**Kick-off: snake robot for the construction club**

The club runs open days for children. It wants a brick-built, motorized snake robot that crawls across the hall floor, and that members can later take apart and rebuild to learn from. We need one set this year, and no repeat is planned.

What it must do:
- Crawl forward by bending its own body, with no driven wheels. It should cover 1 m in a minute on dry, smooth wood or lino.
- Run at 9 V and take no more than 5 W at work. One set of throwaway cells must last for half an hour of crawling.
- Survive being held. Children will grip it for a minute with the power on. Nothing may break, and it must crawl on as before when they let go.
- Work without programming. Nobody at the club can mend electronics. One button turns it on and off.

What it must fit:
- The club's 8 mm construction system: beams 7.8 mm thick, pins for round holes of about 4.9 mm, and cross axles 4.7 mm over the tips. The club buys these pins, axles and bushes by the bag.
- A shelf 920 mm long, on which it lies straight.
- No glue and no screws. Members put it together by hand.

It should look like a creature in the club's red and black, with a face, feelers and a finned tail.

A grant of 25,000 dollars covers everything, workshop hours included. The maker is a small prototype shop with one toolmaker, so special tools must be few and shared between pieces.

Please come back with a layout, the load cases and a list of what we make and what we buy.

## Design

**What the brief comes down to**

One motor must move a long body with no controller. At 9 V and 5 W it may draw 0.55 A. The heavy load case is a child's grip, with the drive running against a body that can't move. At one set, 25,000 dollars spread over some 60 kinds of made piece is about 400 dollars a kind, which rules out moulds.

**One motion that a single motor can make**

| Choice | Option | Result |
|---|---|---|
| Gait | Sideways waves | Each hinge needs its own phase, so a crank or drive for each: out |
| | Arch, then flatten | One motion to and fro: **chosen** |
| Motor place | In the body, beside the hump | The motor is 36 mm across; 24.2 mm is free between the brackets: out |
| | In the head | **Chosen** |
| Pull on the hump | Cord all the way from the head | It would also hump the front hinges, which must be free to hollow: out |
| | Jointed shaft to a drum in segment 3 | **Chosen** |
| Flattening | Second cord over the backs | It moves about 29 mm (141° at 11.7 mm) against 82 mm below, so it needs another drum: out |
| | Spring struts | **Chosen** |

The links stand 64 mm apart. Head and tail hold hinge axles, red links have the holes for them, and black links hold axles again, so the number of segments is odd. The jaws reach 128 mm ahead of the first hinge and the fins about 116 mm behind the last. The shelf leaves 676 mm, or 10.6 pitches, so I take nine segments.

**Pulling up the hump**

The cord runs over pulleys in segments 4 to 7 and bends hinges 4 to 7. With the body flat it lies 28 mm below hinges 5 to 7, and about 33 mm below hinge 4, as it leaves the drum's underside. The drum core is 9.6 mm and the cord 0.8 mm, so 2.5 turns take in π × 10.4 × 2.5 = 82 mm. That gives about 140° of hump.

The cord goes slack when someone lifts the robot by its middle. So an axle pin in the left bracket lies over each pulley, 0.3 mm off the flanges, and the 0.8 mm cord can't climb out of the groove. The pin's cross must be set at 45°: upright, it would be only 0.05 mm off and could rub.

I estimate the pull at up to 13 N, still to be tested. At the drum that is 13 × 5.2 mm = 0.068 N m. With friction in the train and the force to throw the switch, I allow 0.12 N m at the head end of the shaft.

The motor gives 0.14 N m at 145 rpm. Driving the shaft directly would leave hardly any margin. A 12:36 stage brings the motor's share down to 0.04 N m. At about 180 rpm the shaft then turns at 60 rpm: 2.5 s each way, 5 s a cycle. The brief's metre a minute needs 83 mm a cycle.

The shaft has three bought universal joints, each centred on a hinge, so its length doesn't change. Mitre gears and three 16-tooth gears take the drive down to the drum.

**Flattening it again**

Each of the nine struts has a spring of 0.88 N/mm. With the body flat, eight of them are pressed by 5.4 mm and push with 4.8 N; the first is mounted shorter and pushes with 8.5 N. At the end of its travel a strut gives 11 to 13 N. Short beams between the backs stop the middle hinges at 1° past flat. Ribbed rods stop hinges 4, 5 and 7 at 35°, so hinge 6 has to take the rest of the 140° and all four share the hump.

The black rails end short of the hinges. Their brackets reach on to the hinge axles and bring the strut and cord loads there.

**Reversing without electronics**

A second 12:36 stage turns a crank, which throws a bought snap-action reversing switch. The switch trips 30° before a full turn at each end. That leaves 300° of crank, or 2.5 turns of the drum.

**When someone holds it**

A stalled motor gives 0.4 N m, or 1.2 N m after the reduction, which small nylon teeth would not survive. So the 36-tooth gear holds a slip clutch: a star with four sprung arms in twelve notches, meant to slip at 0.18 N m. The motor then gives 0.06 N m, below its rating, and doesn't stall.

The clutch lies before both shaft and crank, so a slip leaves their timing alone. The mitres are the hardest worked teeth: 0.18 / 0.00565 = 32 N, and 32 / (4.1 × 1.13 × 0.29) = 24 MPa, against about 45 MPa at which PA12 breaks. That is for a single pull. A held snake slips 60 × 12 = 720 times a minute on the same teeth and arms, so mitres and clutch must still be run slipping, to show fatigue and wear.

**Grip that works one way**

The tail stands on two small free rollers and two rubber tyres. The tyres' axle carries a 16-tooth ratchet gear, on which a pawl rests, so they roll toward the head only. When the body arches, the tail rolls up, while the drag of two plain bushes under the head and of the first skirts holds the front. When it flattens, the tail holds, and the head goes forward on its chin wheel and the sliding bushes. The wheels can roll back by up to π × 25 / 16 = 4.9 mm before the pawl catches.

**Pieces for a set of one**

| Pieces | Material | Process |
|---|---|---|
| Beams, blocks, connectors, panels, fairings | dyed PA12 | sintered, then drilled or broached |
| Gears, clutch star, crank, drum, rims, pawl | PA12 | sintered; bores cut where they must fit |
| Strut barrels and rods | PA12 | sintered, drilled |
| Strut springs | spring steel | coiled |
| Pins, axles, bushes | acetal, ABS | bought by the bag |
| Motor, switch, battery box, leads, cord, universal joints, tyres, whips, band | – | bought |

Sintering needs neither draft nor supports, so different sintered pieces can share a build. It scatters by more than the 0.07 mm by which a cross hole grips its axle. Faces that fit therefore get 0.3 mm of stock. One drill size then cuts the pin holes and one broach the cross holes.

**Supply and leads**

Half an hour at 0.55 A takes 0.28 Ah. Six AAA cells give 1 Ah; a 9 V block holds about half of that and sags under current peaks. At each reversal the current reaches up to 3.4 A for a moment, so I buy a 5 A switch and 4 A plugs.

The battery box lies in the tail, where it also weighs on the ratchet wheels. Its flat lead crosses hinges 1 to 9 at 8 mm below their axes, with slack in the rear segments.

**Putting it together**

1. Try the clutch on a lever, then build the head round the motor.
2. Stack each segment up from its right side and close it with its left side and back. Grease the drive from the shaft onward; the clutch stays dry.
3. Build the tail from its middle outward, round the ratchet and the battery box. Join the links with the hinge axles and put in the strut feet.
4. Lay and plug the lead, so that the motor can run. Knot the cord in the drum, run the motor to its flat end and switch it off there, lay on 1.5 dead turns, thread the cord between the pulleys and the pins over them, and tie it just taut.
5. Push on the left skirts.

For new cells, the right tail skirt pulls off sideways and frees the lid.

**Check against the memo**

| Target | Verdict |
|---|---|
| 1 m in a minute | To be tested. I expect about 115 mm a cycle, or 43 s, up to a floor friction of 0.45. From 0.6 the hump stays up: measure the hall floor, and if it grips that hard, the struts need stronger springs |
| Bends its own body, no driven wheels | Met |
| 9 V, 5 W at work | Met between reversals: 0.55 A × 9 V = 4.95 W at the motor's rated 0.14 N m, and crawling takes only about 0.04 N m. Missed for a moment at each reversal, with up to 3.4 A × 9 V = 31 W: can the club accept that? |
| Half an hour on one set of cells | To be tested: it takes 0.28 of a nominal 1 Ah, but small cells give less at this current |
| Held for a minute | Missed: links can trap a finger, slack cord can leave the drum, the feelers pull out, and fins, jaws and cheeks can snap at their tips. Tooth stress is 24 MPa at slip, with fatigue still to be tested |
| No programming, one button | Met |
| 8 mm system, no glue or screws | Met: beams 7.8 mm, pin holes 4.9 mm, axles 4.7 mm, and all made joints push or snap together |
| Taken apart and rebuilt by members | To be tested: a pin goes in with 15 N and out with 25 N, but cross holes grip by only 0.07 mm, which wear and creep reduce |
| Shelf of 920 mm | Met: 128 + 576 + 116 = 820 mm |
| Red and black creature with face, feelers and fins | Met |
| 25,000 dollars | Not costed. No moulds, one drill size for all pin holes, one broach and bought fasteners serve it, but prices and workshop hours must be added up before we order |

Trade-offs that I accept, and weak spots that must be mended:
- On carpet or rubber mats I expect next to no travel, as the hump may stay up.
- It can't steer, as all hinges bend in one plane.
- Arms 0.15 mm thicker or thinner move the slip to about 0.23 or 0.14 N m, so each star must be tried before it goes in.
- Without grease, the train would need the whole slip torque.
- A held snake goes on ratcheting until it is let go or switched off. A finger caught between two links gets no release either, with up to 0.18 / 0.0052 = 35 N on the cord: gaps that let a child's finger in must stay wide enough for it through the whole bend, or be covered.
- The cord has no tensioner and goes slack when the robot is lifted by its middle. Children will lift it so, and a cord off its pulleys or drum ends the crawl. Pins keep it on the pulleys, but slack turns can still climb off the drum: that needs a keeper which leaves room to knot the cord and lay on its turns by hand. Pins and keeper must be tried with the power on.
- A snapped tip of a long tail skirt is sharp. Bare skin of 1.6 mm, 15.5 mm past the bar along the skirt's edge, would break at about 27 N. So the bar, up to 7.4 mm thick, runs on to 3 mm short of the tip. The tips must still be proved by bending them.
- Fins, jaws and cheeks still end in bare skin of 1.6 mm, and snap to a sharp edge sooner. The fins have 18 mm of it past their bar: 45 × 18.6 × 1.6² / (6 × 18) = 20 N. Jaws and cheeks have 16.3 mm: 45 × 11.8 × 1.6² / (6 × 16.3) = 14 N. Their bars must run on toward the tips too, proved by bending.
- The feelers pull out easily, and a loose feeler can end up in a child's mouth: the feelers and their holders need catches that a member can open by hand but a child's pull can't, proved by pulling.
- Children will also bend the body against its stops. The load that this puts on the stop beams, their pins and the barbs of the struts has yet to be worked out.

**Open points**

The model that follows has none of these yet:
- Needed before children get it: safe finger gaps, a drum keeper, feeler catches, stronger tips on fins, jaws and cheeks, the load on the stops, and the trials of cord, skirt tips, mitres and clutch.
- Needed before the motor and its supply are bought: the club's answer on the peak above 5 W.
- Needed before we order anything: the sum of prices and workshop hours.

design.py (build123d, millimetres) builds the pieces and their assembly, and ends with product, the parts list, where each made piece names the folder of its shop programs. Its other words: bodies: what moves as one, the first standing still; joins: how the copies of a body hold; joints: a tree, each at 0 in the pose drawn; loops: pins that close a linkage; couples: gears, screws, belts and cables; followers: pushed along until they touch; springs: their two ends; cables: drawn only; order: each copy with the way it comes from, and how far; show: about six seconds of the product at work; pushed: stays until it is moved on; yearly: how many are made in a year; spec: the ratings, loads, sizes and flows of such a product; drives: what moves each axis. Part 1 of 3:

FILE: design.py
"""Brick-built crawling robot: a cage head, nine segments and a tail, arched by one motor and a cord, flattened by spring struts."""

import math
from collections import defaultdict
from contextlib import contextmanager
from functools import cache

from build123d import *


# The construction system: 8 mm grid, round holes with a recess at each mouth, cross axles 4.7 over the tips
M = 8
THICK, WIDE = 7.8, 7.4  # a beam along its holes, and across them
THIN = 3.8
HOLE, RECESS, RECESS_DEEP = 4.9, 6.2, 0.95
SPRING_BACK = 0.05  # nylon closes by up to this behind a drill
BORE = HOLE - SPRING_BACK  # a drilled hole is drawn at this, its low limit; it is gauged +0.1 / 0
LEDGE = 5.5  # a recess narrows to a flat floor of this size, which leaves the wall that sintered powder needs
POCKET_WIDE, POCKET_RING, POCKET_DEEP = 5.3, 7.3, 1.2  # between two holes; they are shallow
AXLE, ARM = 4.7, 1.84
PIN, PIN_BODY, PIN_BORE, PIN_RIB, COLLAR = 4.98, 4.8, 3, 0.8, 5.35  # a pin grips only by four ribs on its slit part, with about 5 N a hole
LIP, LIP_WIDE, PIN_SLOT, PIN_SLOT_LONG = 5.3, 3.4, 1, 5.4  # its lips snap behind the floor of a recess, in with 15 N and out with 25
TUBE, WAIST = 7.2, 6
LEG, SHORT_LEG = 11.9, 11.3  # of a connector; two short legs span the diagonal of two modules, so that the cage closes without strain
GRIP = 0.07  # a cross hole is this much narrower than the arms of its axle: only friction holds a gear or bush along it
# Sintering holds neither grip. Each face that fits is sintered with stock; round holes are then drilled in a jig, cross holes broached and axle ends milled
FIT_STOCK = 0.3
STUD_TAPER = 1.3  # an axle end that goes into a blind round hole tapers where the drill's point leaves that hole as sintered
LEAD_IN, SEAM, PIN_PLAY = 0.4, 0.25, 0.7
SKIN, DECK, RIB = 1.6, 2.4, 1.3
SEAT = THICK / 2 - RECESS_DEEP  # from the middle of a hole to the floor of its recess

# The links. Each has u toward the tail, v toward its back and w toward its left side, with its hinges on v = 0
PITCH = 8 * M
HALF = PITCH / 2
BACK_V, EDGE_U, PIN_U, PIN_W = M, 3 * M, 2 * M, 4 * M
BRACKET_W, RAIL_W, BLOCK_W = 2 * M, 3 * M, 5 * M
PULLEY_V, CORD_W, CORD = -4 * M, M, 0.8
STRUT_FOOT, STRUT_TOP = (2 * M, -3 * M), (-2 * M, 0)
NECK_FOOT, NECK_TOP, NECK_TIE = (0, -4 * M), (0, -2 * M), (-M, 2 * M)
SIDE_STRUT_W, HALF_BUSH_W = -M, -M / 4  # the three front struts lie beside the jointed shaft
TURNED_STRUT = 6  # this one stands on its barrel
RIBBON, LEAD_W, INNER_LEAD_W, LEAD_V, LEAD_SAG = 1.3, 3 * M + 0.5, M, -M, 6  # the lead: beside the jointed shaft, further back, and at the hinges

HEADING = 40.5
BENDS = (19, 13, 13, -30.5, -34, -42.5, -34, 10, 21, 5.5)
LIMITS = ((-10, 19.3), (-43, 21.4), (-43, 38.6), (-35.2, 1), (-35.2, 1), (-43, 1), (-35.2, 1), (-43, 38.6), (-43, 38.6), (-1.4, 38.6))
CORDED, SHORT_STROKE = (4, 5, 6, 7), (4, 5, 7)

# The head, from its hinge
SIDE_W, TOP_V, CHIN_V = 6 * M, 4 * M, -4 * M
FACE_U, BROW_U, BLACK_RIB_U, WALL_U, RED_RIB_U, ARCH_U = -14 * M, -10 * M, -8 * M, -7 * M, -5 * M, -3 * M
ELBOW_U, CHIN_WHEEL = -12 * M, (-12 * M, -5 * M)
MOTOR_AT, IDLER_AT, LAY_AT, CRANK_AT = (-3 * M, -2 * M), (-2 * M, -4 * M), (0, -3 * M), (0, 3 * M)  # (v, w) of the shafts
MOTOR_D, MOTOR_BODY, MOTOR_LONG, MOTOR_CAP, OUTPUT_D = 36, 39.6, 47.6, 24, 9
MOTOR_NOSE, MOTOR_TAB = 4, (14, 12)
SWITCH_AT, SWITCH_ENDS, SWITCH_WIDE, SWITCH_STEP = (-68, 0, 36), (-35.8, 7.8), 15.6, 4
LEVER_PIVOT, LEVER_LONG, LEVER_THICK, LEVER_SIDES, THROW = -2, 19, 3.6, (-4, 2), 23
CRANK_ARM, CRANK_WIDE, CRANK_THICK = 11.5, 4.8, 3.4
EYE_V, EYE_TURN, EYE_RISE, EYE_NECK, EYE_ROLL = -12, 22.5, 45, 4, -75
BLADE_HOLE, BLADE_GROOVE, BLADE_NOTCH = 14, 0.8, 1.2
JAW_SET = {1: 45, -1: 78}
FOOT_V, NECK_STOP_U = -41, -1.65
WHIP_BAR, WHIP_DRILL, WHIP_D, WHIP_BELL, WHIP_STEM, WHIP_LONG, WHIP_BEND = 3.2, 3.1, 2, (6, 7), 17, 78, 17

# The tail, from the middle of its back
SILL_V, KNEE_U, ARM_RISE = -5 * M, -5 * M, 20
WHEEL_AT = (KNEE_U - 2 * M * math.cos(math.radians(ARM_RISE)), SILL_V + 2 * M * math.sin(math.radians(ARM_RISE)))
TYRE_D, TYRE_WIDE, RIM_D, RIM_RING, WHEEL_W = 25, 13.6, 18, 0.6, 26.9
STRETCH = 0.03  # a tyre is this share smaller than its rim
ROLLER_D, ROLLER_WIDE, PULLEY_D, PULLEY_CORE, PULLEY_GAP = 14, 6, 11.2, 7, 3.6
BOX_AT, BOX_SIZE, BOX_WALL = (-4, -20, 0), (63.6, 32.4, 39.6), 1.6
BUTTON_D, BUTTON_DISH, BUTTON_UP = 9, 14, 2
CELL_D, CELL_LONG, CELL_PITCH = 10.3, 44.3, 12  # IEC R03 (AAA)
STUD_HIGH, PLUG_SIZE = 1.8, (15.6, 15.6, 7.8)
FIN_ROOT, FIN_SET = 19.5, {1: (57, 45), -1: (75, 95)}
PAWL_LONG, PAWL_LEAN, PAWL_PEG, BAND, RATCHET_ANGLE = 11, 153.4 - ARM_RISE, (6, -1.2), 1, 45 - ARM_RISE

# Gears, module 1
ADDENDUM, DEDENDUM, BACKLASH, PRESSURE = 0.85, 1.2, 0.16, 20
PINION, SPUR, WHEEL, BULL = 12, 16, 20, 36
MITRE, MITRE_PRESSURE, BEVEL_ADDENDUM, BEVEL_DEDENDUM = 10, 25, 0.9, 1.1  # few, broad-footed teeth, which bear the slipping clutch for long
BEVEL_TOE, BEVEL_HEEL, BEVEL_WEB, BEVEL_END, BEVEL_D, SPUR_MIDDLE = 4.2, 7.5, 1.6, 12.05, 14.2, 1.7
DRUM_D, DRUM_CORE, DRUM_GAP, KNOT_HOLE, DEAD_TURNS = 16, 9.6, 4.4, 1.3, 1.5

# Slip clutch in the large gear: four sprung arms ride out of their notches at 0.18 N m
# The clutch runs dry; the joints, teeth and bearings between it and the drum have silicone grease
NOTCHES, NOTCH_ANGLE, NOTCH_CREST, NOTCH_FLOOR, CLUTCH_WEB, CLUTCH_HUB = 12, 20, 13.5, 14.4, 1.9, 7.6
STAR_R, STAR_ARM, STAR_SPOKE, STAR_GAP, STAR_NOSE, NOSE_R, NOSE_ANGLE = 13.2, 2, 3.4, 3.4, 1.2, 13.1, 75

# Spring strut, 53 overall when open, and universal joint
STRUT_SHUT, STRUT_SHORT, STRUT_OPEN = 30.6, 32.6, 45.2
BARREL_D, BARREL_SEAT, BARREL_END, BARREL_FLOOR, ROD_D, ROD_SEAT = 7.2, 19, 20.5, 3.3, 3.2, 3.4
BARB, BARB_WIDE, SLIT, BARB_LONG, WINDOW, RUN = 0.5, 1.4, 1.2, 1.3, 1.76, 0.25
BARREL_DRILL = ROD_D + RUN + SPRING_BACK
SPRING_D, SPRING_WIRE, SPRING_COILS, SPRING_FREE = 7.3, 0.65, 7, 23  # 0.88 N/mm: 4.8 N with the body flat, 13.1 N shut, and then 1.7 clear of solid
YOKE_LONG, YOKE_ROOT, YOKE_D, YOKE_BALL = 11.9, 4.5, 8.2, 9.2
PRONG_IN, PRONG_WIDE, PRONG_FOOT, PRONG_GROOVE = 2.45, 4.1, 5.4, 3.35
TRUNNION, TRUNNION_TIP, TRUNNION_PLAY, CROSS_D = 2.2, 3.85, 0.15, 3.3
PRELOAD = 0.23
SLANT = 45  # of an elbow

UP = (Align.CENTER, Align.CENTER, Align.MIN)
U, V, W = Vector(1, 0, 0), Vector(0, 1, 0), Vector(0, 0, 1)


def polar(radius, degrees):
    return radius * math.cos(math.radians(degrees)), radius * math.sin(math.radians(degrees))


def at(u=0, v=0, w=0, z=W, x=None):
    """A place, with the piece's z and x along the given directions."""
    return Location(Plane((u, v, w), x or (V if abs(z.X) > 0.9 else U), z))


# ---------------------------------------------------------------- features that all elements share


@cache
def cross(more=0.0, tips=AXLE):
    """The section of a cross axle, this much larger."""
    with BuildSketch() as section:
        Rectangle(M, ARM + more)
        Rectangle(ARM + more, M)
        Circle((tips + more) / 2, mode=Mode.INTERSECT)
    return section.sketch


@cache
def cross_gap():
    """The section of a cross hole: the sides of its two bars grip the axle, and their flat ends clear its tips."""
    with BuildSketch() as section:
        Rectangle(HOLE - GRIP, ARM - GRIP)
        Rectangle(ARM - GRIP, HOLE - GRIP)
    return section.sketch


def turned(*points):
    """A round body from its half section, (radius, z)."""
    with BuildPart() as body:
        with BuildSketch(Plane.XZ):
            with BuildLine():
                Polyline(*points, close=True)
            make_face()
        revolve(axis=Axis.Z)
    return body.part


def both_ways(*points):
    return [*points, *((r, -z) for r, z in reversed(points) if z)]


def mouth():
    """The half section of a recess, from the hole outward: the floor that collar and lips bear on, and a lead-in."""
    return [(BORE / 2, SEAT), (LEDGE / 2, SEAT), (RECESS / 2, M / 2 + 0.2)]


@cache
def pin_hole():
    """A round hole with both recesses."""
    return turned(*both_ways(*mouth(), (0, M / 2 + 0.2)))


@cache
def side_hole(deep):
    """A round hole with one recess, from a mouth 4 above z = 0."""
    return turned((0, M / 2 - deep), (BORE / 2, M / 2 - deep), *mouth(), (0, M / 2 + 0.2))


@cache
def blind_hole():
    """A round hole with one recess, and a room for the pin's lips at its far end."""
    return turned((0, -M / 2), (LEDGE / 2, -M / 2), (LEDGE / 2, -SEAT), (BORE / 2, -SEAT), *mouth(), (0, M / 2 + 0.2))


@cache
def pocket():
    """The waisted pocket between two holes that lie along x, in the face at z = THICK / 2."""
    with BuildPart() as core:
        with BuildSketch(Plane.XY.offset(M / 2)):
            Rectangle(M / 2 + 1, POCKET_WIDE)
            with GridLocations(M, 0, 2, 1):
                Circle(POCKET_RING / 2, mode=Mode.SUBTRACT)
        extrude(amount=-POCKET_DEEP - 0.1)
    return core.part


def pockets(a, b):
    """In both faces, between the holes at a and b."""
    return [at(*(a + b) / 2, W * side, b - a) * pocket() for side in (1, -1)]


@cache
def cross_hole(reach=M / 2):
    with BuildPart() as hole:
        extrude(cross_gap(), amount=reach, both=True)
    return hole.part


@cache
def socket(deep=M):
    """A cross hole from z = 0 down."""
    with BuildPart() as hole:
        extrude(cross_gap(), amount=-deep)
    return hole.part


@cache
def stud(long, tips=AXLE, taper=LEAD_IN):
    """An axle end on z = 0, with a lead-in on its tips and flanks. With tips=PIN it grips in a round hole."""
    flank = [(ARM / 2, -0.5), (ARM / 2, long - 0.6), (ARM / 2 - 0.3, long)]
    with BuildPart() as end:
        for plane in (Plane.XZ, Plane.YZ):
            with BuildSketch(plane):
                Polygon(*flank, *((-x, z) for x, z in reversed(flank)), align=None)
            extrude(amount=M / 2, both=True)
        add(turned((0, -1), (tips / 2, -1), (tips / 2, long - taper), (tips / 2 - LEAD_IN, long), (0, long)), mode=Mode.INTERSECT)
    return end.part


def outline(*paths, wide=WIDE):
    """Bars with round ends along the paths."""
    with BuildSketch() as bars:
        for path in paths:
            for a, b in zip(path, path[1:]):
                SlotCenterPoint((Vector(a) + Vector(b)) / 2, b, wide)
    return bars.sketch


def row(first, last):
    return [(first * M, 0), (last * M, 0)]


def handed(part, side):
    """The left-hand piece (1), or its mirror image (-1)."""
    with BuildPart() as piece:
        add(part)
        if side < 0:
            mirror(about=Plane.XY, mode=Mode.REPLACE)
    return piece.part


# ---------------------------------------------------------------- beams


def bars(paths, thick):
    """Bars with round ends along the paths, to both sides of z = 0."""
    with BuildPart() as part:
        extrude(outline(*paths), amount=thick / 2, both=True)
    return part.part


def beam(*paths, crosses=(), thick=THICK):
    """A beam along the paths, with a hole on every grid point, pockets between the holes and a window in each slanted leg."""
    points, windows, hollows = {}, [], []
    for path in paths:
        for a, b in zip(map(Vector, path), map(Vector, path[1:])):
            steps = (b - a).length / M
            slanted = abs(steps - round(steps)) > 0.02
            holes = [a, b] if slanted else [a + (b - a) * k / round(steps) for k in range(round(steps) + 1)]
            points.update({(round(p.X, 1), round(p.Y, 1)): p for p in holes})
            if slanted:
                windows.append((a, b))
            elif thick == THICK:
                hollows += [core for pair in zip(holes, holes[1:]) for core in pockets(*pair)]
    with BuildPart() as part:
        add(bars(paths, thick))
        for a, b in windows:
            way = (b - a).normalized() * 7.5
            extrude(outline((a + way, b - way), wide=HOLE), amount=thick / 2, both=True, mode=Mode.SUBTRACT)
        add([Pos(p) * (cross_hole() if key in crosses else pin_hole()) for key, p in points.items()] + hollows, mode=Mode.SUBTRACT)
    return part.part


def make_beam(holes):
    """An odd number of holes, about the middle one."""
    return beam(row(-(holes // 2), holes // 2))


def make_link_beam(holes):
    """An even number of holes, from a cross hole at the origin."""
    return beam(row(0, holes - 1), crosses=[(0, 0)])


def make_l_beam(short, long, *crosses):
    """So many holes along x and along y from its corner, with cross holes at these places."""
    return beam([((short - 1) * M, 0), (0, 0), (0, (long - 1) * M)], crosses=crosses)


HINGE_ARM = row(-2, 1)  # from a hinge, past the place of a strut's top or foot, to the next pin


def led_in(bracket, *hinges):
    """A chamfer runs round the ends at these places along x, and on along the sides. It leads in the red rail."""
    with BuildPart() as part:
        add(bracket)
        rims = part.edges().filter_by(GeomType.CIRCLE).filter_by(lambda edge: abs(edge.radius - WIDE / 2) < 0.01)
        chamfer([edge for edge in rims if round(edge.arc_center.X) in hinges], LEAD_IN)
    return part.part


def make_bearer_beam():
    """Holds both bearers of the jointed shaft, and bears on the hinge axles at its ends."""
    return led_in(make_beam(9), -HALF, HALF)


def make_l_beam_5x5():
    """Holds a pulley and the top axle of a strut, and bears on the hinge axle ahead of them."""
    return led_in(make_l_beam(5, 5, (PIN_U, 0)), HALF)


def make_hinge_beam():
    """Holds the top axle of a strut, and bears on the hinge axle ahead of it."""
    return led_in(beam(HINGE_ARM, crosses=[(0, 0)]), PIN_U - HALF)


def make_t_beam():
    """Holds the foot axle of a strut, and bears on the hinge axle behind it."""
    foot = (0, -STRUT_FOOT[1])
    return led_in(beam(HINGE_ARM, [(0, 0), foot], crosses=[foot]), PIN_U - HALF)


def make_thin_beam_3():
    return beam(row(0, 2), crosses=[(0, 0), (2 * M, 0)], thick=THIN)


def make_thin_stop_beam():
    """A notch in its underside clears the universal joint, and one end hole is a slot that takes up the scatter between its two pins."""
    with BuildPart() as part:
        add(beam(row(-2, 2), thick=THIN))
        with BuildSketch(), Locations((2 * M, 0)):
            SlotOverall(HOLE + PIN_PLAY, HOLE)
        extrude(amount=THIN, both=True, mode=Mode.SUBTRACT)
        Cylinder(RECESS / 2, THIN)
        with Locations((0, -BACK_V)):
            Cylinder(YOKE_BALL / 2 + 0.35, THICK, mode=Mode.SUBTRACT)
    return part.part


def make_crank():
    """Throws the switch. Its finger passes between the large gear and the left eye."""
    with BuildPart() as part:
        Cylinder(WIDE / 2, THICK)
        extrude(Pos(0, 0, THICK / 2 - LEAD_IN) * outline([(0, 0), (CRANK_ARM, 0)], wide=CRANK_WIDE), amount=CRANK_THICK, dir=-W)
        add(cross_hole(), mode=Mode.SUBTRACT)
    return part.part


def make_rib():
    """The double-bent beam of the head's cage."""
    return beam([(0, 0), (0, 6 * M), (2 * M, 8 * M), (4 * M, 8 * M)], crosses=[(0, 0), (4 * M, 8 * M)])


def make_spine():
    return beam([(RED_RIB_U, TOP_V), (ARCH_U, TOP_V), NECK_TIE], crosses=[(RED_RIB_U, TOP_V), NECK_TIE])


def make_bent_beam():
    """Carries the wheel axle and the pawl."""
    return beam([WHEEL_AT, (KNEE_U, SILL_V), (0, SILL_V)], crosses=[(KNEE_U, SILL_V)])


BOX_SILL = [(-2 * M, SILL_V), (M, SILL_V)]


def make_box_cradle():
    """T-beam; the two holes of its upright have no recess toward the battery box, and grip 1.5 of its studs."""
    with BuildPart() as part:
        add(beam(BOX_SILL, [(0, SILL_V), (0, -3 * M)], crosses=BOX_SILL[1:]))
        with Locations((0, -4 * M), (0, -3 * M)):
            add(turned((0, 0), (0, -THICK / 2), (RECESS / 2 + 0.1, -THICK / 2), (RECESS / 2 + 0.1, 0)))
            add(turned((0, 0), (BORE / 2, 0), (BORE / 2, -THICK / 2 + 0.2), (HOLE / 2 + 0.2, -THICK / 2), (0, -THICK / 2)), mode=Mode.SUBTRACT)
    return part.part


def make_box_keeper():
    """Its lugs keep the battery box on its studs and leave the lid free; the two fingers above the box keep it from tilting over them."""
    low, high = SILL_V + WIDE / 2 - 0.4, BOX_AT[1] - BOX_SIZE[1] / 2 + BOX_WALL - 0.2
    with BuildPart() as part:
        add(beam(BOX_SILL, crosses=BOX_SILL[1:]))
        with BuildSketch(), Locations(*((u, (low + high) / 2) for u in (-M, 0))):
            Rectangle(3, high - low)
        extrude(amount=THICK / 2, both=True)
    return part.part


# ---------------------------------------------------------------- back panel and cross blocks


def panel_holes(side):
    end = at(0, side * 5 * M, 0, V * side)
    return [*(end * Pos(k * M, 0) * side_hole(M - (abs(k) == 2)) for k in range(-2, 3)), *(end * Pos(k * M + M / 2, 0) * pocket() for k in range(-2, 2))]


def make_back_panel():
    """Flat panel 5 x 11; x runs along the robot, and z is its top."""
    half_x, half_y, seams = PIN_U + WIDE / 2, 5 * M + THICK / 2, (-12, -4, 4, 12)
    with BuildPart() as part:
        Box(2 * half_x + 0.2, 2 * (half_y - THICK), WIDE)
        with BuildSketch() as nicks:
            Polygon((half_x + 0.1, PIN_W + 1.5), (half_x + 0.1, PIN_W + 5), (half_x - 3, PIN_W + 5), align=None)
            mirror(about=Plane.XZ)
            mirror(about=Plane.YZ)
        for way in (W, -W):
            extrude(Pos(way * WIDE / 2) * nicks.sketch, amount=2, dir=-way, mode=Mode.SUBTRACT)
        for side in (1, -1):
            extrude(at(0, side * half_y, 0, V * side) * outline(row(-2, 2)), amount=THICK, dir=(0, -side, 0))
        with BuildSketch(Plane.XY.offset(-WIDE / 2)):
            Rectangle(2 * PIN_U - WIDE, 2 * PIN_W + M)
            with Locations(*((0, side * y) for side in (1, -1) for y in (2 * M, 3 * M))):  # ribs
                Rectangle(2 * PIN_U, RIB, mode=Mode.SUBTRACT)
        extrude(amount=WIDE - DECK, mode=Mode.SUBTRACT)
        with BuildSketch(Plane.XY.offset(WIDE / 2)), Locations(*((x, 0) for x in seams)):
            Rectangle(0.6, 2 * PIN_W + M)
        extrude(amount=-0.2, mode=Mode.SUBTRACT)
        add([at(a * PIN_U, b * RAIL_W, 0, U * a) * blind_hole() for a in (1, -1) for b in (1, -1)], mode=Mode.SUBTRACT)
        add([Pos(a * PIN_U, b * PIN_W) * pin_hole() for a in (1, -1) for b in (1, -1)], mode=Mode.SUBTRACT)
        add(panel_holes(1) + panel_holes(-1), mode=Mode.SUBTRACT)
    return part.part


def cross_block(holes, sockets):
    """Pin holes along z, and cross holes along y with a slit to each side."""
    with BuildPart() as part:
        with BuildSketch():
            add(outline([(0, 0), (max(holes + sockets), 0)]))
            with Locations(*((x + (4 if x else -4), 0) for x in sockets)):
                Rectangle(M, M, mode=Mode.SUBTRACT)
        extrude(amount=WIDE / 2, both=True)
        for x in sockets:
            add(at(x, 0, 0, V) * Cylinder(WIDE / 2 - 0.05, THICK, mode=Mode.PRIVATE))
            add(at(x, 0, 0, V) * cross_hole(), mode=Mode.SUBTRACT)
            with Locations((x, 0)):
                Box(1.2, HOLE, M, mode=Mode.SUBTRACT)
        add([Pos(x, 0) * pin_hole() for x in holes], mode=Mode.SUBTRACT)
        for a, b in zip(holes, holes[1:]):
            add(pockets(U * a, U * b), mode=Mode.SUBTRACT)
    return part.part


def make_short_block():
    return cross_block([M], [0])


def make_end_block():
    return cross_block([M, 2 * M], [0])


def make_centre_block():
    return cross_block([M], [0, 2 * M])


# ---------------------------------------------------------------- fairings: x from the base, y toward the straight edge, z outward

LARGE_CROWN = ((WIDE / 2, 11.7), (-16, 10.2), (-35.7, 2.2))
SMALL_CROWN = ((WIDE / 2, 11.7), (-9, 10.3), (-19.7, 2.6))
BLADE_CROWN = ((WIDE / 2, 3.4), (-5, 3.05), (-11.7, 0.2))
BLIND = 6.7
BAR_IN = -3  # the inner face of the bar along the straight edge


def under(crown, less=0.0, reach=100):
    """The section below a fairing's curved face, lowered by less."""
    points = [(y, z - less * (1 + k * k / 30)) for k, (y, z) in enumerate(crown)]
    (y0, z0), (y1, z1) = points[0], points[-1]
    with BuildSketch(Plane.YZ) as section:
        with BuildLine():
            ThreePointArc(*points)
            Polyline((y1, z1), (y1 - reach, z1), (y1 - reach, -reach), (y0 + reach, -reach), (y0 + reach, z0), (y0, z0))
        make_face()
    return section.sketch


def fairing_rows(crown):
    """How many holes its base has."""
    return round((-WIDE / 2 - crown[-1][0]) / M) + 1


def fairing_base_holes(crown):
    """The holes in the base, the pockets between them, and the hollow under the skin."""
    rows = fairing_rows(crown)
    with BuildSketch(Plane.YZ.offset(-M / 2)) as lens:
        with Locations((-4.4, 4.2)):
            Rectangle(5.5 * rows - 5.4, 10, align=(Align.MAX, Align.MIN))
        add(Plane.YZ.to_local_coords(under(crown, SKIN + 0.05)), mode=Mode.INTERSECT)
    with BuildPart() as hollow:
        extrude(lens.sketch, amount=THICK - 1.3, dir=(1, 0, 0))
    return [*(at(0, -k * M, 0, -U) * side_hole(M if 0 < k < rows - 1 else BLIND) for k in range(rows)),
            *(at(0, -k * M - M / 2, 0, -U) * pocket() for k in range(rows - 1)), at(0, 0, M, -U) * side_hole(BLIND), hollow.part]


def fairing_eye(crown):
    """The pin hole through the skin; the floor of its outer recess lies wholly below the curved face."""
    floor = SEAT - 0.35
    recess = [(BORE / 2, floor), (LEDGE / 2 - 0.04, floor), (LEDGE / 2 + 0.3, 1.5 * M), (0, 1.5 * M)]
    return Pos(M, M - fairing_rows(crown) * M) * turned((0, -M / 2 - 0.2), *((r, -z) for r, z in reversed(mouth())), *recess)


def fairing(side, crown, edge, bar_end, holes, lugs=()):
    """A curved skin with a row of holes at its base and a bar along its straight edge."""
    base, top, low, high = -THICK / 2, WIDE / 2, crown[-1][0], 13
    last = M - fairing_rows(crown) * M

    def block(x0, x1, y0, floor):
        with BuildSketch(Plane.XY.offset(high)) as plan:
            Polygon((x0, y0), (x1, y0), (x1, top + 2), (x0, top + 2), align=None)
        return plan.sketch, high - floor

    with BuildPart() as part:
        with BuildSketch() as plan:
            Polygon((base - 2, top + 2), (base - 2, edge[-1][1]), *reversed(edge), (edge[0][0], top + 2), align=None)
        extrude(plan.sketch, amount=high)
        extrude(under(crown, SKIN), amount=100, both=True, mode=Mode.SUBTRACT)
        for plan, deep in (block(base - 2, -base, low - 2, -WIDE / 2), block(base - 2, bar_end, BAR_IN, M - WIDE / 2),
                           *(block(x - M / 2 - 1, x + THICK / 2, BAR_IN + 0.02, -WIDE / 2) for x in lugs)):
            extrude(plan, amount=deep, dir=(0, 0, -1))
        with Locations((M, last, -WIDE / 2)):
            Cylinder(WIDE / 2 + 0.1, high + WIDE / 2, align=UP)
        with BuildSketch(Plane.YZ.offset(base)) as section:
            with BuildLine():
                ThreePointArc(*crown)
                Polyline(crown[-1], (low + 0.03, 0), (low + 0.03, -WIDE / 2), (top, -WIDE / 2), crown[0])
            make_face()
        extrude(section.sketch, amount=100, dir=(1, 0, 0), mode=Mode.INTERSECT)
        with BuildSketch(Plane.YZ) as corner:
            with BuildLine():
                RadiusArc((low + 0.03, 0), (last + 0.03, -WIDE / 2), -WIDE / 2)
                Polyline((last + 0.03, -WIDE / 2), (last, -M), (low - 1, -M), (low - 1, 0), (low + 0.03, 0))
            make_face()
        extrude(corner.sketch, amount=M / 2, both=True, mode=Mode.SUBTRACT)
        add(fairing_base_holes(crown), mode=Mode.SUBTRACT)
        add([at(x, 0, z, V) * side_hole(M) for xs, z in ((holes, M), (lugs, 0)) for x in xs], mode=Mode.SUBTRACT)
        add(fairing_eye(crown), mode=Mode.SUBTRACT)
    return handed(part.part, side)


SKIRT = dict(crown=LARGE_CROWN, edge=[(50, 3.7), (51.3, -0.5), (24.4, -32.2), (4, -35.5)], bar_end=44.5, holes=tuple(k * M for k in range(1, 6)), lugs=(M, 5 * M))
TAIL_SKIRT = dict(SKIRT, edge=[(83, 3.7), (84, -1), (63, -24.5), (12, -31), (4, -35.5)], bar_end=81, holes=tuple(k * M for k in range(1, 9)))
EYE = dict(crown=SMALL_CROWN, edge=[(33.5, 3.7), (34, -1), (22, -16.5), (4, -19.5)], bar_end=28, holes=(M, 2 * M, 3 * M))
FIN = dict(EYE, edge=[(52, 3.7), (54, -1), (42, -14), (4, -19.5)], bar_end=36, holes=(2 * M, 3 * M, 4 * M))
BLADE_EDGE = [(31, 3.7), (34, 1.5), (30, -3.5), (22, -7), (4, -11.5)]


def make_skirt(side):
    return fairing(side, **SKIRT)


def make_tail_skirt(side):
    return fairing(side, **TAIL_SKIRT)


def make_eye(side):
    return fairing(side, **EYE)


def make_fin(side):
    return fairing(side, **FIN)


def make_blade(side):
    """Jaw and cheek: a curved skin on a short bar, with a groove along the bar and a notch in the straight edge beside it."""
    base, top, low, bar_end = -THICK / 2, WIDE / 2, BLADE_CROWN[-1][0], BLADE_HOLE + M / 2
    with BuildPart() as part:
        with BuildSketch(Plane.XY.offset(-WIDE / 2)):
            Polygon((base, top), (base, BLADE_EDGE[-1][1]), *reversed(BLADE_EDGE), align=None)
        extrude(amount=M)
        extrude(Pos(-base, 0, 0) * under(BLADE_CROWN, SKIN), amount=5 * M, dir=U, mode=Mode.SUBTRACT)
        with BuildSketch(Plane.XZ):
            add(outline([(0, 0), (BLADE_HOLE, 0)]))
        extrude(amount=top, both=True)
        with BuildSketch(Plane.YZ):
            with BuildLine():
                ThreePointArc(*BLADE_CROWN)
                Polyline(BLADE_CROWN[-1], (low, -1), (low + 3, -top), (top, -top), BLADE_CROWN[0])
            make_face()
        extrude(amount=5 * M, both=True, mode=Mode.INTERSECT)
        with Locations((base, top, SEAT - 0.6)):
            Box(bar_end - base, BLADE_NOTCH, M, align=(Align.MIN, Align.MAX, Align.MIN), mode=Mode.SUBTRACT)
        with Locations((base, -top, SEAT)):
            Box(bar_end - base, BLADE_GROOVE, M, align=(Align.MIN, Align.CENTER, Align.MIN), mode=Mode.SUBTRACT)
        add([at(x, 0, 0, V) * blind_hole() for x in (BLADE_HOLE - M, BLADE_HOLE)], mode=Mode.SUBTRACT)
        add(at(0, 0, 0, -U) * side_hole(BLIND - 1), mode=Mode.SUBTRACT)
    return handed(part.part, side)


# ---------------------------------------------------------------- connectors: a hub about z, and legs that end in a cross hole


def tube(long):
    return turned((0, 0), (TUBE / 2, 0), (TUBE / 2, long - SEAM), (TUBE / 2 - SEAM, long), (0, long))


def connector(legs, hole):
    """Each leg is (angle, length)."""
    with BuildPart() as part:
        Cylinder(WIDE / 2, THICK)
        for angle, long in legs:
            leg = at(z=Vector(polar(1, angle)), x=W)
            add(leg * tube(long))
            add(leg * Pos(0, 0, long) * socket(THICK), mode=Mode.SUBTRACT)
        add(hole, mode=Mode.SUBTRACT)
    return part.part


def make_end_eye():
    return connector([(0, SHORT_LEG)], pin_hole())


def make_cross_eye():
    return connector([(0, LEG)], cross_hole())


def make_straight_connector():
    return connector([(0, LEG), (180, LEG)], pin_hole())


def make_elbow():
    return connector([(0, LEG), (180 - SLANT, SHORT_LEG)], pin_hole())


def make_antenna_tip():
    """An end eye with a bore across its hub for the bar of a whip."""
    with BuildPart() as part:
        add(make_end_eye())
        add(at(WIDE / 2, z=-U) * Cylinder((WHIP_DRILL - SPRING_BACK) / 2, M, align=UP, mode=Mode.PRIVATE), mode=Mode.SUBTRACT)
    return part.part


# The sintered axle ends: how far from the hub's centre each starts, and its length
FIN_SHOULDER, FIN_STUD = FIN_ROOT - LEG - 0.1, THICK - 0.2
EYE_SHOULDER, EYE_STUD = EYE_NECK - 0.1, BLIND - 0.2
FOOT_STUD = CHIN_V - FOOT_V
BEARER_SHOULDER, BEARER_STUD = BRACKET_W - M / 2, 2 * M - LEAD_IN
JOURNAL_D, JOURNAL_FROM, JOURNAL_BLEND = BORE - RUN, 5, 2  # of the mitre bearer


def axle_eye(hole, neck, end):
    """A hub with a neck along x, and on that an axle end."""
    with BuildPart() as part:
        Cylinder(WIDE / 2, THICK)
        add(at(z=U, x=W) * tube(neck))
        add(at(neck, z=U, x=W) * end)
        add(hole, mode=Mode.SUBTRACT)
    return part.part


def make_foot():
    """The bushes on two of these and the first skirts hold the head by friction while the tail is drawn up, and slide when it is pushed on."""
    return axle_eye(cross_hole(), WIDE / 2, stud(FOOT_STUD))


def make_mitre_bearer():
    """An end eye that is held on both sides against the tooth load: its journal carries the third strut, bears on the right bracket, and goes on as that bracket's axle."""
    r = JOURNAL_D / 2
    with BuildPart() as part:
        add(make_end_eye())
        with BuildSketch():
            with BuildLine():
                blend = TangentArc((-JOURNAL_FROM, r), (JOURNAL_BLEND - JOURNAL_FROM, TUBE / 2), tangent=(1, 0))
                Polyline(blend @ 0, (-BEARER_SHOULDER, r), (-BEARER_SHOULDER, 0), (0, 0), (0, TUBE / 2), blend @ 1)
            make_face()
        revolve(axis=Axis.X)
        add(at(-BEARER_SHOULDER, z=-U, x=W) * stud(BEARER_STUD, JOURNAL_D))
        add(pin_hole(), mode=Mode.SUBTRACT)
    return part.part


def make_fin_base():
    return axle_eye(pin_hole(), FIN_SHOULDER, stud(FIN_STUD, PIN, STUD_TAPER))


def make_fin_elbow():
    """Its long leg has a round bore, in which the axle end of the fin base grips."""
    leg = at(z=U, x=W)
    with BuildPart() as part:
        add([connector([(180 - SLANT, SHORT_LEG)], pin_hole()), leg * tube(LEG)])
        add(leg * Pos(0, 0, LEG - THICK) * Cylinder(BORE / 2, M, align=UP, mode=Mode.PRIVATE), mode=Mode.SUBTRACT)
        add(pin_hole(), mode=Mode.SUBTRACT)
    return part.part


def make_eye_post():
    """Bent; its axle end grips in a round hole of the eye's base."""
    drop, neck = EYE_V - CHIN_V - M / 2, at(z=Vector(polar(1, EYE_RISE)), x=W)
    with BuildPart() as part:
        Sphere(WIDE / 2)
        add([at(z=-V, x=W) * tube(drop), neck * tube(EYE_SHOULDER)])
        add(neck * Pos(0, 0, EYE_SHOULDER) * stud(EYE_STUD, PIN, STUD_TAPER))
        add(at(0, -drop, 0, -V, W) * socket(), mode=Mode.SUBTRACT)
    return part.part


def make_coupler():
    with BuildPart() as part:
        add([at(z=W * side) * tube(M - 0.1) for side in (1, -1)])
        add(cross_hole(M), mode=Mode.SUBTRACT)
    return part.part


# ---------------------------------------------------------------- bought fasteners of the system: a pin's collar lies on z = 0


def make_bush(long=THICK):
    half = long / 2
    with BuildPart() as part:
        add(turned(*both_ways((WAIST / 2, half - 1.6), (WIDE / 2, half - 1.2), (WIDE / 2, half), (0, half))))
        add(cross_hole(), mode=Mode.SUBTRACT)
        Box(M, 1.1, long - 3.6, mode=Mode.SUBTRACT)
    return part.part


@cache
def pin_end(modules):
    """From the middle of the collar up. Each module is slit, and has four ribs beside the slit; the last has the lips."""
    tip, ledge, r = modules * M - 0.2, modules * M - M / 2 + SEAT, PIN_BODY / 2
    collar = M / 2 - SEAT - 0.15
    with BuildPart() as lips:
        add(turned((0, ledge), (r, ledge), (LIP / 2, ledge + 0.25), (r - 0.1, tip), (0, tip)))
        with Locations((0, 0, tip)):
            Box(M, LIP_WIDE, M, mode=Mode.INTERSECT)
    with BuildSketch() as ribs:
        for turn in (40, -40):
            Rectangle(M, PIN_RIB, rotation=turn)
        Circle(PIN / 2, mode=Mode.INTERSECT)
    with BuildPart() as end:
        add(turned((0, 0), (COLLAR / 2, 0), (COLLAR / 2, collar), (r, collar), (r, tip - LEAD_IN), (r - 0.25, tip), (0, tip)))
        add(lips.part)
        for k in range(modules):
            extrude(Pos(0, 0, k * M + 3.4) * ribs.sketch, amount=3, dir=W)
            with Locations((0, 0, k * M + THICK - PIN_SLOT_LONG)):
                Box(PIN_SLOT, M, PIN_SLOT_LONG, align=UP, mode=Mode.SUBTRACT)
        with Locations((0, 0, 1.2)):
            Cylinder(PIN_BORE / 2, tip, align=UP, mode=Mode.SUBTRACT)
    return end.part


def make_pin(modules=1):
    """So many modules toward +z, and one toward -z."""
    with BuildPart() as part:
        add([pin_end(modules), at(z=-W) * pin_end(1)])
    return part.part


def make_axle_pin(modules=1):
    """The pin points to +z."""
    with BuildPart() as part:
        add([pin_end(modules), at(z=-W) * stud(THICK)])
    return part.part


def make_short_pin():
    """Its short end holds a thin beam."""
    with BuildPart() as part:
        add([pin_end(1), at(z=-W) * stud(THIN, PIN)])
    return part.part


def make_stop_pin():
    """A long pin with a bush for its head."""
    with BuildPart() as part:
        add([pin_end(2), Pos(0, 0, -M / 2) * make_bush()])
        Cylinder(COLLAR / 2, 1, align=(Align.CENTER, Align.CENTER, Align.MAX))
    return part.part


def make_hole_pin():
    """A hub about x, with a pin to each side."""
    with BuildPart() as part:
        Cylinder(WIDE / 2, THICK, rotation=(0, 90, 0))
        Cylinder(TUBE / 2, THICK)
        Cylinder(COLLAR / 2, M)
        add([at(0, 0, side * M / 2, W * side) * pin_end(1) for side in (1, -1)])
        add(at(z=U) * pin_hole(), mode=Mode.SUBTRACT)
    return part.part


def make_axle(modules):
    with BuildPart() as part:
        add([at(z=W * side) * stud(modules * M / 2 - 0.4) for side in (1, -1)])
    return part.part


def make_whip(bent=False):
    """From the middle of the antenna's eye along z."""
    (bell, bell_end), bar, turn = WHIP_BELL, WHIP_BAR / 2, SLANT * bent
    start, way = Vector(0, bell_end), Vector(polar(1, 90 - turn))
    arc = WHIP_BEND * math.radians(SLANT) if bent else WHIP_STEM - bell_end
    end = Vector(WHIP_BEND, bell_end) + polar(WHIP_BEND, 180 - turn) if bent else Vector(0, WHIP_STEM)
    whip, long = at(end.X, 0, end.Y, Vector(way.X, 0, way.Y), V), WHIP_LONG - bell_end - arc
    with BuildPart() as part:
        add(turned((0, -3.4), (bar - SEAM, -3.4), (bar, -3.1), (bar, WIDE / 2), (bell / 2, WIDE / 2), (bell / 2, 5), (bar, bell_end), (0, bell_end)))
        with BuildLine(mode=Mode.PRIVATE) as stem:
            TangentArc(start, end, tangent=(0, 1)) if bent else Line(start, end)
        with BuildSketch(Plane.XY.offset(bell_end)):
            Circle(bar - 0.1)
        sweep(path=Plane.XZ * stem.edge())
        add(whip * turned((0, -1), (WHIP_D / 2, -1), (WHIP_D / 2, long - 1.5), (bar - 0.1, long - 0.8), (bar - 0.1, long + 0.6), (WHIP_D / 2 - 0.3, long + 1.4), (0, long + 1.4)))
    return part.part


# ---------------------------------------------------------------- gears, drum and wheels


def half_tooth(teeth, radius, pressure=PRESSURE):
    """Half the angle, in degrees, that an involute tooth takes up at this radius."""
    pitch, base = teeth / 2, teeth / 2 * math.cos(math.radians(pressure))
    involute = lambda r: math.tan(a := math.acos(min(base / r, 1))) - a
    return math.degrees((math.pi / 2 - BACKLASH) / 2 / pitch + involute(pitch) - involute(radius))

def toothed(teeth, flank):
    """The outline of a gear from three points, (radius, half angle), of a flank, and the radius that its rounded roots go down to."""
    root, *points = flank
    with BuildSketch() as wheel:
        with BuildLine():
            for k in range(teeth):
                a, step = k * 360 / teeth, 360 / teeth
                rise, fall = ([polar(r, a + way * h) for r, h in points] for way in (-1, 1))
                ThreePointArc(*rise)
                Line(rise[-1], fall[-1])
                ThreePointArc(*fall)
                ThreePointArc(fall[0], polar(root, a + step / 2), polar(points[0][0], a + step - points[0][1]))
        make_face()
    return wheel.sketch


def spur_outline(teeth):
    start, tip = max(teeth / 2 * math.cos(math.radians(PRESSURE)), teeth / 2 - DEDENDUM + 0.2), teeth / 2 + ADDENDUM
    return toothed(teeth, [teeth / 2 - DEDENDUM, *((r, half_tooth(teeth, r)) for r in (start, teeth / 2 + 0.15, tip))])


def double_bevel(teeth, web=()):
    """A wheel whose teeth are bevelled on both sides."""
    root, tip, half = teeth / 2 - DEDENDUM, teeth / 2 + ADDENDUM, THICK / 2
    with BuildPart() as wheel:
        extrude(spur_outline(teeth), amount=half, both=True)
        add(turned(*both_ways((tip + 0.3, 1.5), (root - 0.3, half), *web, (0, half))), mode=Mode.INTERSECT)
    return wheel.part


def make_gear(teeth):
    """On the large one a gap lies in line with the cross hole, so that it meshes with the crank at its start."""
    rim, half = teeth / 2 - DEDENDUM - 1.4, THICK / 2
    with BuildPart() as part:
        add(Rot(0, 0, 180 / teeth) * double_bevel(teeth, [(rim, half), (rim - 0.1, 1.1), (4, 1.1), (3.9, half)]) if teeth == BULL else double_bevel(teeth))
        add(cross_hole(), mode=Mode.SUBTRACT)
    return part.part


STAR_FACE = THICK / 2 - CLUTCH_WEB


def clutch_room():
    """The notched room in the large gear, open toward -z."""
    with BuildPart() as room:
        with BuildSketch(Plane.XY.offset(STAR_FACE)):
            Circle(NOTCH_CREST)
            with PolarLocations(0, NOTCHES, NOSE_ANGLE):
                Polygon((0, 0), polar(NOTCH_CREST, -NOTCH_ANGLE / 2), (NOTCH_FLOOR, 0), polar(NOTCH_CREST, NOTCH_ANGLE / 2), align=None)
        extrude(amount=-THICK)
    return room.part


def make_clutch_gear():
    """The large gear runs on the hub of the clutch star, and drives it only by its notches."""
    with BuildPart() as part:
        add(double_bevel(BULL))
        add(clutch_room(), mode=Mode.SUBTRACT)
        Cylinder(CLUTCH_HUB / 2 + 0.1, M, mode=Mode.SUBTRACT)
    return part.part


def make_clutch_star():
    """Two spokes, each with a sprung arm to either side, so that it slips alike both ways."""
    half, face = THICK / 2, STAR_FACE - 0.1
    with BuildPart() as part:
        with BuildSketch(Plane.XY.offset(-half)):
            Circle(STAR_R)
            Circle(STAR_R - STAR_ARM, mode=Mode.SUBTRACT)
            Rectangle(STAR_GAP, 3 * STAR_R, mode=Mode.SUBTRACT)
            Rectangle(2 * STAR_R - STAR_ARM, STAR_SPOKE)
            Circle(CLUTCH_HUB / 2 + 0.6)
        extrude(amount=half + face)
        with Locations(*(polar(NOSE_R, spoke + way * NOSE_ANGLE) for spoke in (0, 180) for way in (1, -1))):
            add(turned((0, -half), (STAR_NOSE, -half), (STAR_NOSE, face - 0.6), (STAR_NOSE - 0.3, face), (0, face)))
        add(turned((0, 0), (CLUTCH_HUB / 2, 0), (CLUTCH_HUB / 2, half - 0.3), (CLUTCH_HUB / 2 - 0.3, half), (0, half)))
        add(cross_hole(), mode=Mode.SUBTRACT)
    return part.part


def make_spur_gear(teeth=SPUR):
    with BuildPart() as part:
        extrude(Pos(0, 0, -THICK / 2) * spur_outline(teeth), amount=THICK - 2 * SPUR_MIDDLE, dir=(0, 0, 1))
        Cylinder(3.5, THICK / 2, align=UP)
        with Locations((0, 0, -SPUR_MIDDLE)), PolarLocations(4.7, 4, 45):
            Cylinder(1.1, THICK - 2 * SPUR_MIDDLE, mode=Mode.SUBTRACT)
        add(cross_hole(), mode=Mode.SUBTRACT)
    return part.part


def make_bevel_gear():
    """One of a mitre pair; the cones meet at the origin. A web ties the heels of its teeth, and its hub ends 0.05 short of the face that takes its thrust."""
    virtual, pitch, lean, back = MITRE * math.sqrt(2), MITRE / 2, math.sqrt(0.5), BEVEL_HEEL + BEVEL_WEB

    def at_heel(height):
        r, z = pitch + height * lean, pitch - height * lean
        return r * BEVEL_HEEL / z, half_tooth(virtual, virtual / 2 + height, MITRE_PRESSURE) * (virtual / 2 + height) / r

    heel = toothed(MITRE, [at_heel(-BEVEL_DEDENDUM)[0], *map(at_heel, (-0.6, 0.2, BEVEL_ADDENDUM))])
    with BuildPart() as part:
        loft([Pos(0, 0, z) * scale(heel, z / BEVEL_HEEL, about=(0, 0, 0), mode=Mode.PRIVATE) for z in (BEVEL_TOE, BEVEL_HEEL)], ruled=True)
        Cylinder(BEVEL_D / 2, M, align=UP, mode=Mode.INTERSECT)
        add(turned((0, BEVEL_HEEL), (BEVEL_D / 2, BEVEL_HEEL), (BEVEL_D / 2, back), (WIDE / 2 + 0.1, back), (WIDE / 2, BEVEL_END), (0, BEVEL_END)))
        add(Pos(0, 0, M) * cross_hole(M / 2 + 0.1), mode=Mode.SUBTRACT)
    return part.part


KNOT_R = (DRUM_CORE + KNOT_HOLE) / 2 + 0.25


def knot_hole(side):
    """One in each flange, so that the drum goes on either way up. The knot lies on the side of the bush, where it has 8 mm of room."""
    return at(0, KNOT_R, side, W * side) * Cylinder(KNOT_HOLE / 2, THICK / 2, align=UP, mode=Mode.PRIVATE)


def make_drum():
    with BuildPart() as part:
        add(turned(*both_ways((DRUM_CORE / 2, DRUM_GAP / 2), (DRUM_D / 2, DRUM_GAP / 2 + 0.4), (DRUM_D / 2, THICK / 2), (0, THICK / 2))))
        add(Pos(0, 0, M / 2) * socket(), mode=Mode.SUBTRACT)
        add([knot_hole(side) for side in (1, -1)], mode=Mode.SUBTRACT)
    return part.part


def make_small_rim():
    """Pulley, or with its tyre a roller."""
    with BuildPart() as part:
        add(turned(*both_ways((PULLEY_CORE / 2, PULLEY_GAP / 2 - 0.5), (PULLEY_D / 2, PULLEY_GAP / 2), (PULLEY_D / 2, 3.3), (4, 3.3), (3.8, THICK / 2), (0, THICK / 2))))
        add(pin_hole(), mode=Mode.SUBTRACT)
    return part.part


def make_small_tyre():
    seat = PULLEY_D / 2 * (1 - STRETCH)
    bead = [(seat - 1.1, PULLEY_GAP / 2 - 0.55), (seat, PULLEY_GAP / 2 - 0.15), (seat, ROLLER_WIDE / 2)]
    with BuildPart() as part:
        add(turned(*both_ways(*bead, (ROLLER_D / 2 - 0.6, ROLLER_WIDE / 2), (ROLLER_D / 2, ROLLER_WIDE / 2 - 0.8))))
    return part.part


def rim_ring(r):
    """The ring that keeps the tyre on."""
    return [(r + RIM_RING, 0), (r + RIM_RING - 0.05, 0.6), (r, 1.4)]


def make_large_rim():
    half, r = TYRE_WIDE / 2, RIM_D / 2
    with BuildPart() as part:
        add(turned(*both_ways(*rim_ring(r), (r, half), (r - 1.5, half), (r - 1.5, 1.6), (r - 2.2, 0.9), (WIDE / 2 + 0.7, 0.9), (WIDE / 2, 1.6), (WIDE / 2, half), (0, half))))
        add(cross_hole(half), mode=Mode.SUBTRACT)
    return part.part


def make_large_tyre():
    half, r, seat, blocks = TYRE_WIDE / 2, TYRE_D / 2, RIM_D / 2 * (1 - STRETCH), 18
    with BuildPart() as part:
        add(turned(*both_ways((r, half - 2.2), (r - 0.4, half - 0.8), (r - 1.4, half), (seat, half), *reversed(rim_ring(seat)))))
        for side in (1, -1):
            with Locations((0, 0, side * (half + 1) / 2)), PolarLocations(r, blocks, side * 90 / blocks):
                Box(1.2, 1.1, half, mode=Mode.SUBTRACT)
    return part.part


def make_pawl():
    """Its tip lies on the ratchet wheel, and the band pulls on its peg."""
    with BuildPart() as part:
        with BuildSketch() as side:
            Circle(WIDE / 2 - 0.1)
            Polygon((0, -3.3), (PAWL_LONG - 1, -2), (PAWL_LONG, 1), (PAWL_LONG - 0.4, 1.3), (PAWL_LONG - 2.6, -0.1), (0, 0.8), align=None)
        extrude(side.sketch, amount=THICK / 2, both=True)
        add(Pos(*PAWL_PEG) * turned((0, 0), (1.1, 0), (1, M + 2), (0, M + 2)))
        add(pin_hole(), mode=Mode.SUBTRACT)
    return part.part


BAND_FROM = Vector(WHEEL_AT)
BAND_TO = (Pos(KNEE_U, SILL_V) * Rot(0, 0, PAWL_LEAN) * Pos(*PAWL_PEG)).position


def make_band():
    """A little shorter than its way round a bush of the wheel axle and the pawl's peg."""
    span = (BAND_TO - BAND_FROM).length

    def loop(more):
        a, b = WAIST / 2 - PRELOAD + more, 1 - PRELOAD + more
        lean = math.degrees(math.acos((a - b) / span))
        near, far = [polar(a, way * lean) for way in (1, -1)], [Vector(span, 0) + polar(b, way * lean) for way in (1, -1)]
        with BuildSketch() as shape:
            with BuildLine():
                ThreePointArc(near[0], (-a, 0), near[1])
                ThreePointArc(far[0], (span + b, 0), far[1])
                for p, q in zip(near, far):
                    Line(p, q)
            make_face()
        return shape.sketch

    with BuildPart() as part:
        extrude(loop(BAND), amount=0.7, both=True)
        extrude(loop(0), amount=1, both=True, mode=Mode.SUBTRACT)
    return part.part


# ---------------------------------------------------------------- universal joint and strut, along x


def yoke_gap():
    """Between the prongs, with the ramped grooves that lead the trunnions to their eyes."""
    eye, entry = (TRUNNION + TRUNNION_PLAY) / 2, TRUNNION_TIP - 0.05
    with BuildPart() as gap:
        with Locations((YOKE_ROOT, 0, 0)):
            Box(3 * M, 4 * M, 2 * PRONG_IN, align=(Align.MAX, Align.CENTER, Align.CENTER))
        with BuildSketch(Plane.XZ):
            Polygon(*both_ways((0, PRONG_GROOVE), (-eye, PRONG_GROOVE), (-PRONG_WIDE / 2 - 0.05, entry), (-2 * M, entry)), align=None)
        extrude(amount=eye - 0.1, both=True)
    return gap.part


def make_yoke():
    """Its prongs lie within a ball about the joint's centre. They spread 0.5 to let the cross in, bear on 1.3 of each trunnion, and catch it by a square ledge of 0.4."""
    ball, r, half = YOKE_BALL / 2, YOKE_D / 2, PRONG_WIDE / 2
    neck = math.sqrt(ball**2 - r**2)
    with BuildPart() as part:
        with BuildSketch():
            with BuildLine():
                RadiusArc((-ball, 0), (neck, r), ball)
                Polyline((neck, r), (YOKE_ROOT + 1.6, r), (YOKE_ROOT + 3, TUBE / 2), (YOKE_LONG, TUBE / 2), (YOKE_LONG, 0), (-ball, 0))
            make_face()
        revolve(axis=Axis.X)
        with BuildSketch():
            Circle(half)
            Polygon(*both_ways((0, half), (YOKE_ROOT - 1.3, half), (YOKE_ROOT, PRONG_FOOT / 2), (YOKE_ROOT, M), (2 * M, M)), align=None)
        extrude(amount=M, both=True, mode=Mode.INTERSECT)
        add(yoke_gap(), mode=Mode.SUBTRACT)
        Cylinder((TRUNNION + TRUNNION_PLAY) / 2, 2 * M, mode=Mode.SUBTRACT)
        add(at(YOKE_LONG, 0, 0, U) * socket(YOKE_LONG - YOKE_ROOT), mode=Mode.SUBTRACT)
    return part.part


def make_joint_cross():
    """Its trunnions, along y and z, snap into the two yokes."""
    r, shoulder = TRUNNION / 2, PRONG_IN - 0.05
    arms = turned(*both_ways((CROSS_D / 2, shoulder), (r, shoulder), (r, TRUNNION_TIP - 0.1), (r - 0.1, TRUNNION_TIP), (0, TRUNNION_TIP)))
    with BuildPart() as part:
        add([arms, at(z=V) * arms])
    return part.part


ROD_LONG = STRUT_SHUT - BARREL_FLOOR
SPIGOT = SPRING_D - 2 * SPRING_WIRE - 0.3


def barrel_bore():
    r = (ROD_D + RUN) / 2
    return at(z=U) * turned((0, BARREL_FLOOR), (r, BARREL_FLOOR), (r, BARREL_END - 0.3), (r + 0.3, BARREL_END), (0, BARREL_END))


def barrel_windows():
    stop = STRUT_OPEN - ROD_LONG + BARB_LONG
    with BuildPart() as windows, Locations(((BARREL_FLOOR + stop) / 2, 0)):
        Box(stop - BARREL_FLOOR + 0.05, WINDOW, M)
    return windows.part


def make_strut_barrel():
    """The spring sits on its shoulder, round a spigot."""
    with BuildPart() as part:
        Cylinder(WIDE / 2, THICK)
        add(at(z=U) * turned((0, 0), (3.3, 0), (3.3, 4.5), (BARREL_D / 2, 5.5), (BARREL_D / 2, BARREL_SEAT),
                             (SPIGOT / 2, BARREL_SEAT), (SPIGOT / 2, BARREL_END), (0, BARREL_END)))
        add(barrel_bore(), mode=Mode.SUBTRACT)
        add(barrel_windows(), mode=Mode.SUBTRACT)
        add(pin_hole(), mode=Mode.SUBTRACT)
    return part.part


def make_strut_rod():
    """A spigot centres the spring, and its split end snaps into the windows of the barrel. The barbs have round crests, and pass the bore before the slit shuts."""
    r, ledge = ROD_D / 2, ROD_LONG - BARB_LONG
    with BuildPart() as barbs:
        add(at(z=U) * turned((0, ledge), (r + BARB, ledge), (r + BARB, ledge + 0.3), (r - 0.2, ROD_LONG), (0, ROD_LONG)))
        with Locations((ledge, 0, 0)):
            Box(M, BARB_WIDE, M, mode=Mode.INTERSECT)
    with BuildPart() as part:
        Cylinder(WIDE / 2, THICK)
        add(at(z=U) * Pos(0, 0, 2) * Cylinder(SPRING_D / 2, 2, align=UP, mode=Mode.PRIVATE))
        split(bisect_by=Plane.YZ.offset(ROD_SEAT), keep=Keep.BOTTOM)
        add(at(z=U) * turned((0, 3), (SPIGOT / 2, 3), (SPIGOT / 2, ROD_SEAT + 1), (r, ROD_SEAT + 1.6), (r, ROD_LONG - 0.3), (r - 0.3, ROD_LONG), (0, ROD_LONG)))
        add(barbs.part)
        with Locations((ROD_LONG, 0, 0)):
            Box(2 * M + 2, M, SLIT, mode=Mode.SUBTRACT)
        add(pin_hole(), mode=Mode.SUBTRACT)
    return part.part


def make_stop_rod():
    """Its four ribs meet the barrel early, so that the four corded hinges share the hump."""
    with BuildPart() as part:
        add(make_strut_rod())
        extrude(at(ROD_SEAT, z=U) * cross(0, SPIGOT), amount=STRUT_SHORT - BARREL_END - ROD_SEAT, dir=U)
    return part.part


def make_strut_spring(long):
    """The room that the coil takes up at this length."""
    with BuildPart() as part:
        Cylinder(SPRING_D / 2, long, align=UP)
        Cylinder(SPRING_D / 2 - SPRING_WIRE, long, align=UP, mode=Mode.SUBTRACT)
    return part.part


# ---------------------------------------------------------------- bought units


def motor_seam():
    """Where the nose, with a tab on two sides, meets the body."""
    wide, long = MOTOR_TAB
    with BuildPart() as seam:
        with BuildSketch(Plane.YZ):
            for more, mode in ((2 * SEAM, Mode.ADD), (0, Mode.SUBTRACT)):
                edge = [(MOTOR_D, MOTOR_NOSE + more), (wide / 2 + more, MOTOR_NOSE + more), (wide / 2 - 1 + more, MOTOR_NOSE + long + more)]
                Polygon((MOTOR_D, 0), *edge, *((-y, z) for y, z in reversed(edge)), (-MOTOR_D, 0), align=None, mode=mode)
        extrude(amount=MOTOR_D, both=True)
        with Locations((0, 0, M)):
            Cylinder(MOTOR_D / 2 - 2 * SEAM, MOTOR_LONG, mode=Mode.SUBTRACT)
            Box(WIDE + 0.1, 2 * MOTOR_D, MOTOR_LONG, mode=Mode.SUBTRACT)
    return seam.part


def make_motor_case():
    """The face lies on z = 0, the body and its cap behind it; four pin holes and two lugs lie on the grid round the output."""
    r = MOTOR_D / 2
    with BuildPart() as part:
        add(turned((0, 0), (r, 0), (r, MOTOR_BODY - 3.6), (r - 3, MOTOR_BODY), (MOTOR_CAP / 2, MOTOR_BODY), (MOTOR_CAP / 2 - 1, MOTOR_LONG), (0, MOTOR_LONG)))
        extrude(outline([(0, -2 * M), (0, 2 * M)]), amount=2 * M)
        with BuildSketch(Plane.XY.offset(MOTOR_NOSE + 1)) as flutes:
            for side in (0, 180):
                with Locations(*(Rot(0, 0, side + way * angle) * Pos(r, 0) for way in (1, -1) for angle in (34, 54))):
                    Rectangle(3, 3.6)
        extrude(flutes.sketch, amount=MOTOR_LONG, mode=Mode.SUBTRACT)
        add(motor_seam(), mode=Mode.SUBTRACT)
        Cylinder(OUTPUT_D / 2 + 0.1, 10, align=UP, mode=Mode.SUBTRACT)
        add([Pos(x, y, THICK / 2) * pin_hole() for x, y in ((M, M), (M, -M), (-M, M), (-M, -M), (0, 2 * M), (0, -2 * M))], mode=Mode.SUBTRACT)
    return part.part


def make_motor_output():
    with BuildPart() as part:
        Cylinder(OUTPUT_D / 2, 9.9, align=UP)
        add(at(z=-W) * socket(), mode=Mode.SUBTRACT)
    return part.part


def studs_on(places, z):
    return [Pos(x, y, z) * turned((0, -0.5), (PIN / 2, -0.5), (PIN / 2, STUD_HIGH), (0, STUD_HIGH)) for x, y in places]


PLUG_STUDS = [(x, y) for x in (-M / 2, M / 2) for y in (-M / 2, M / 2)]
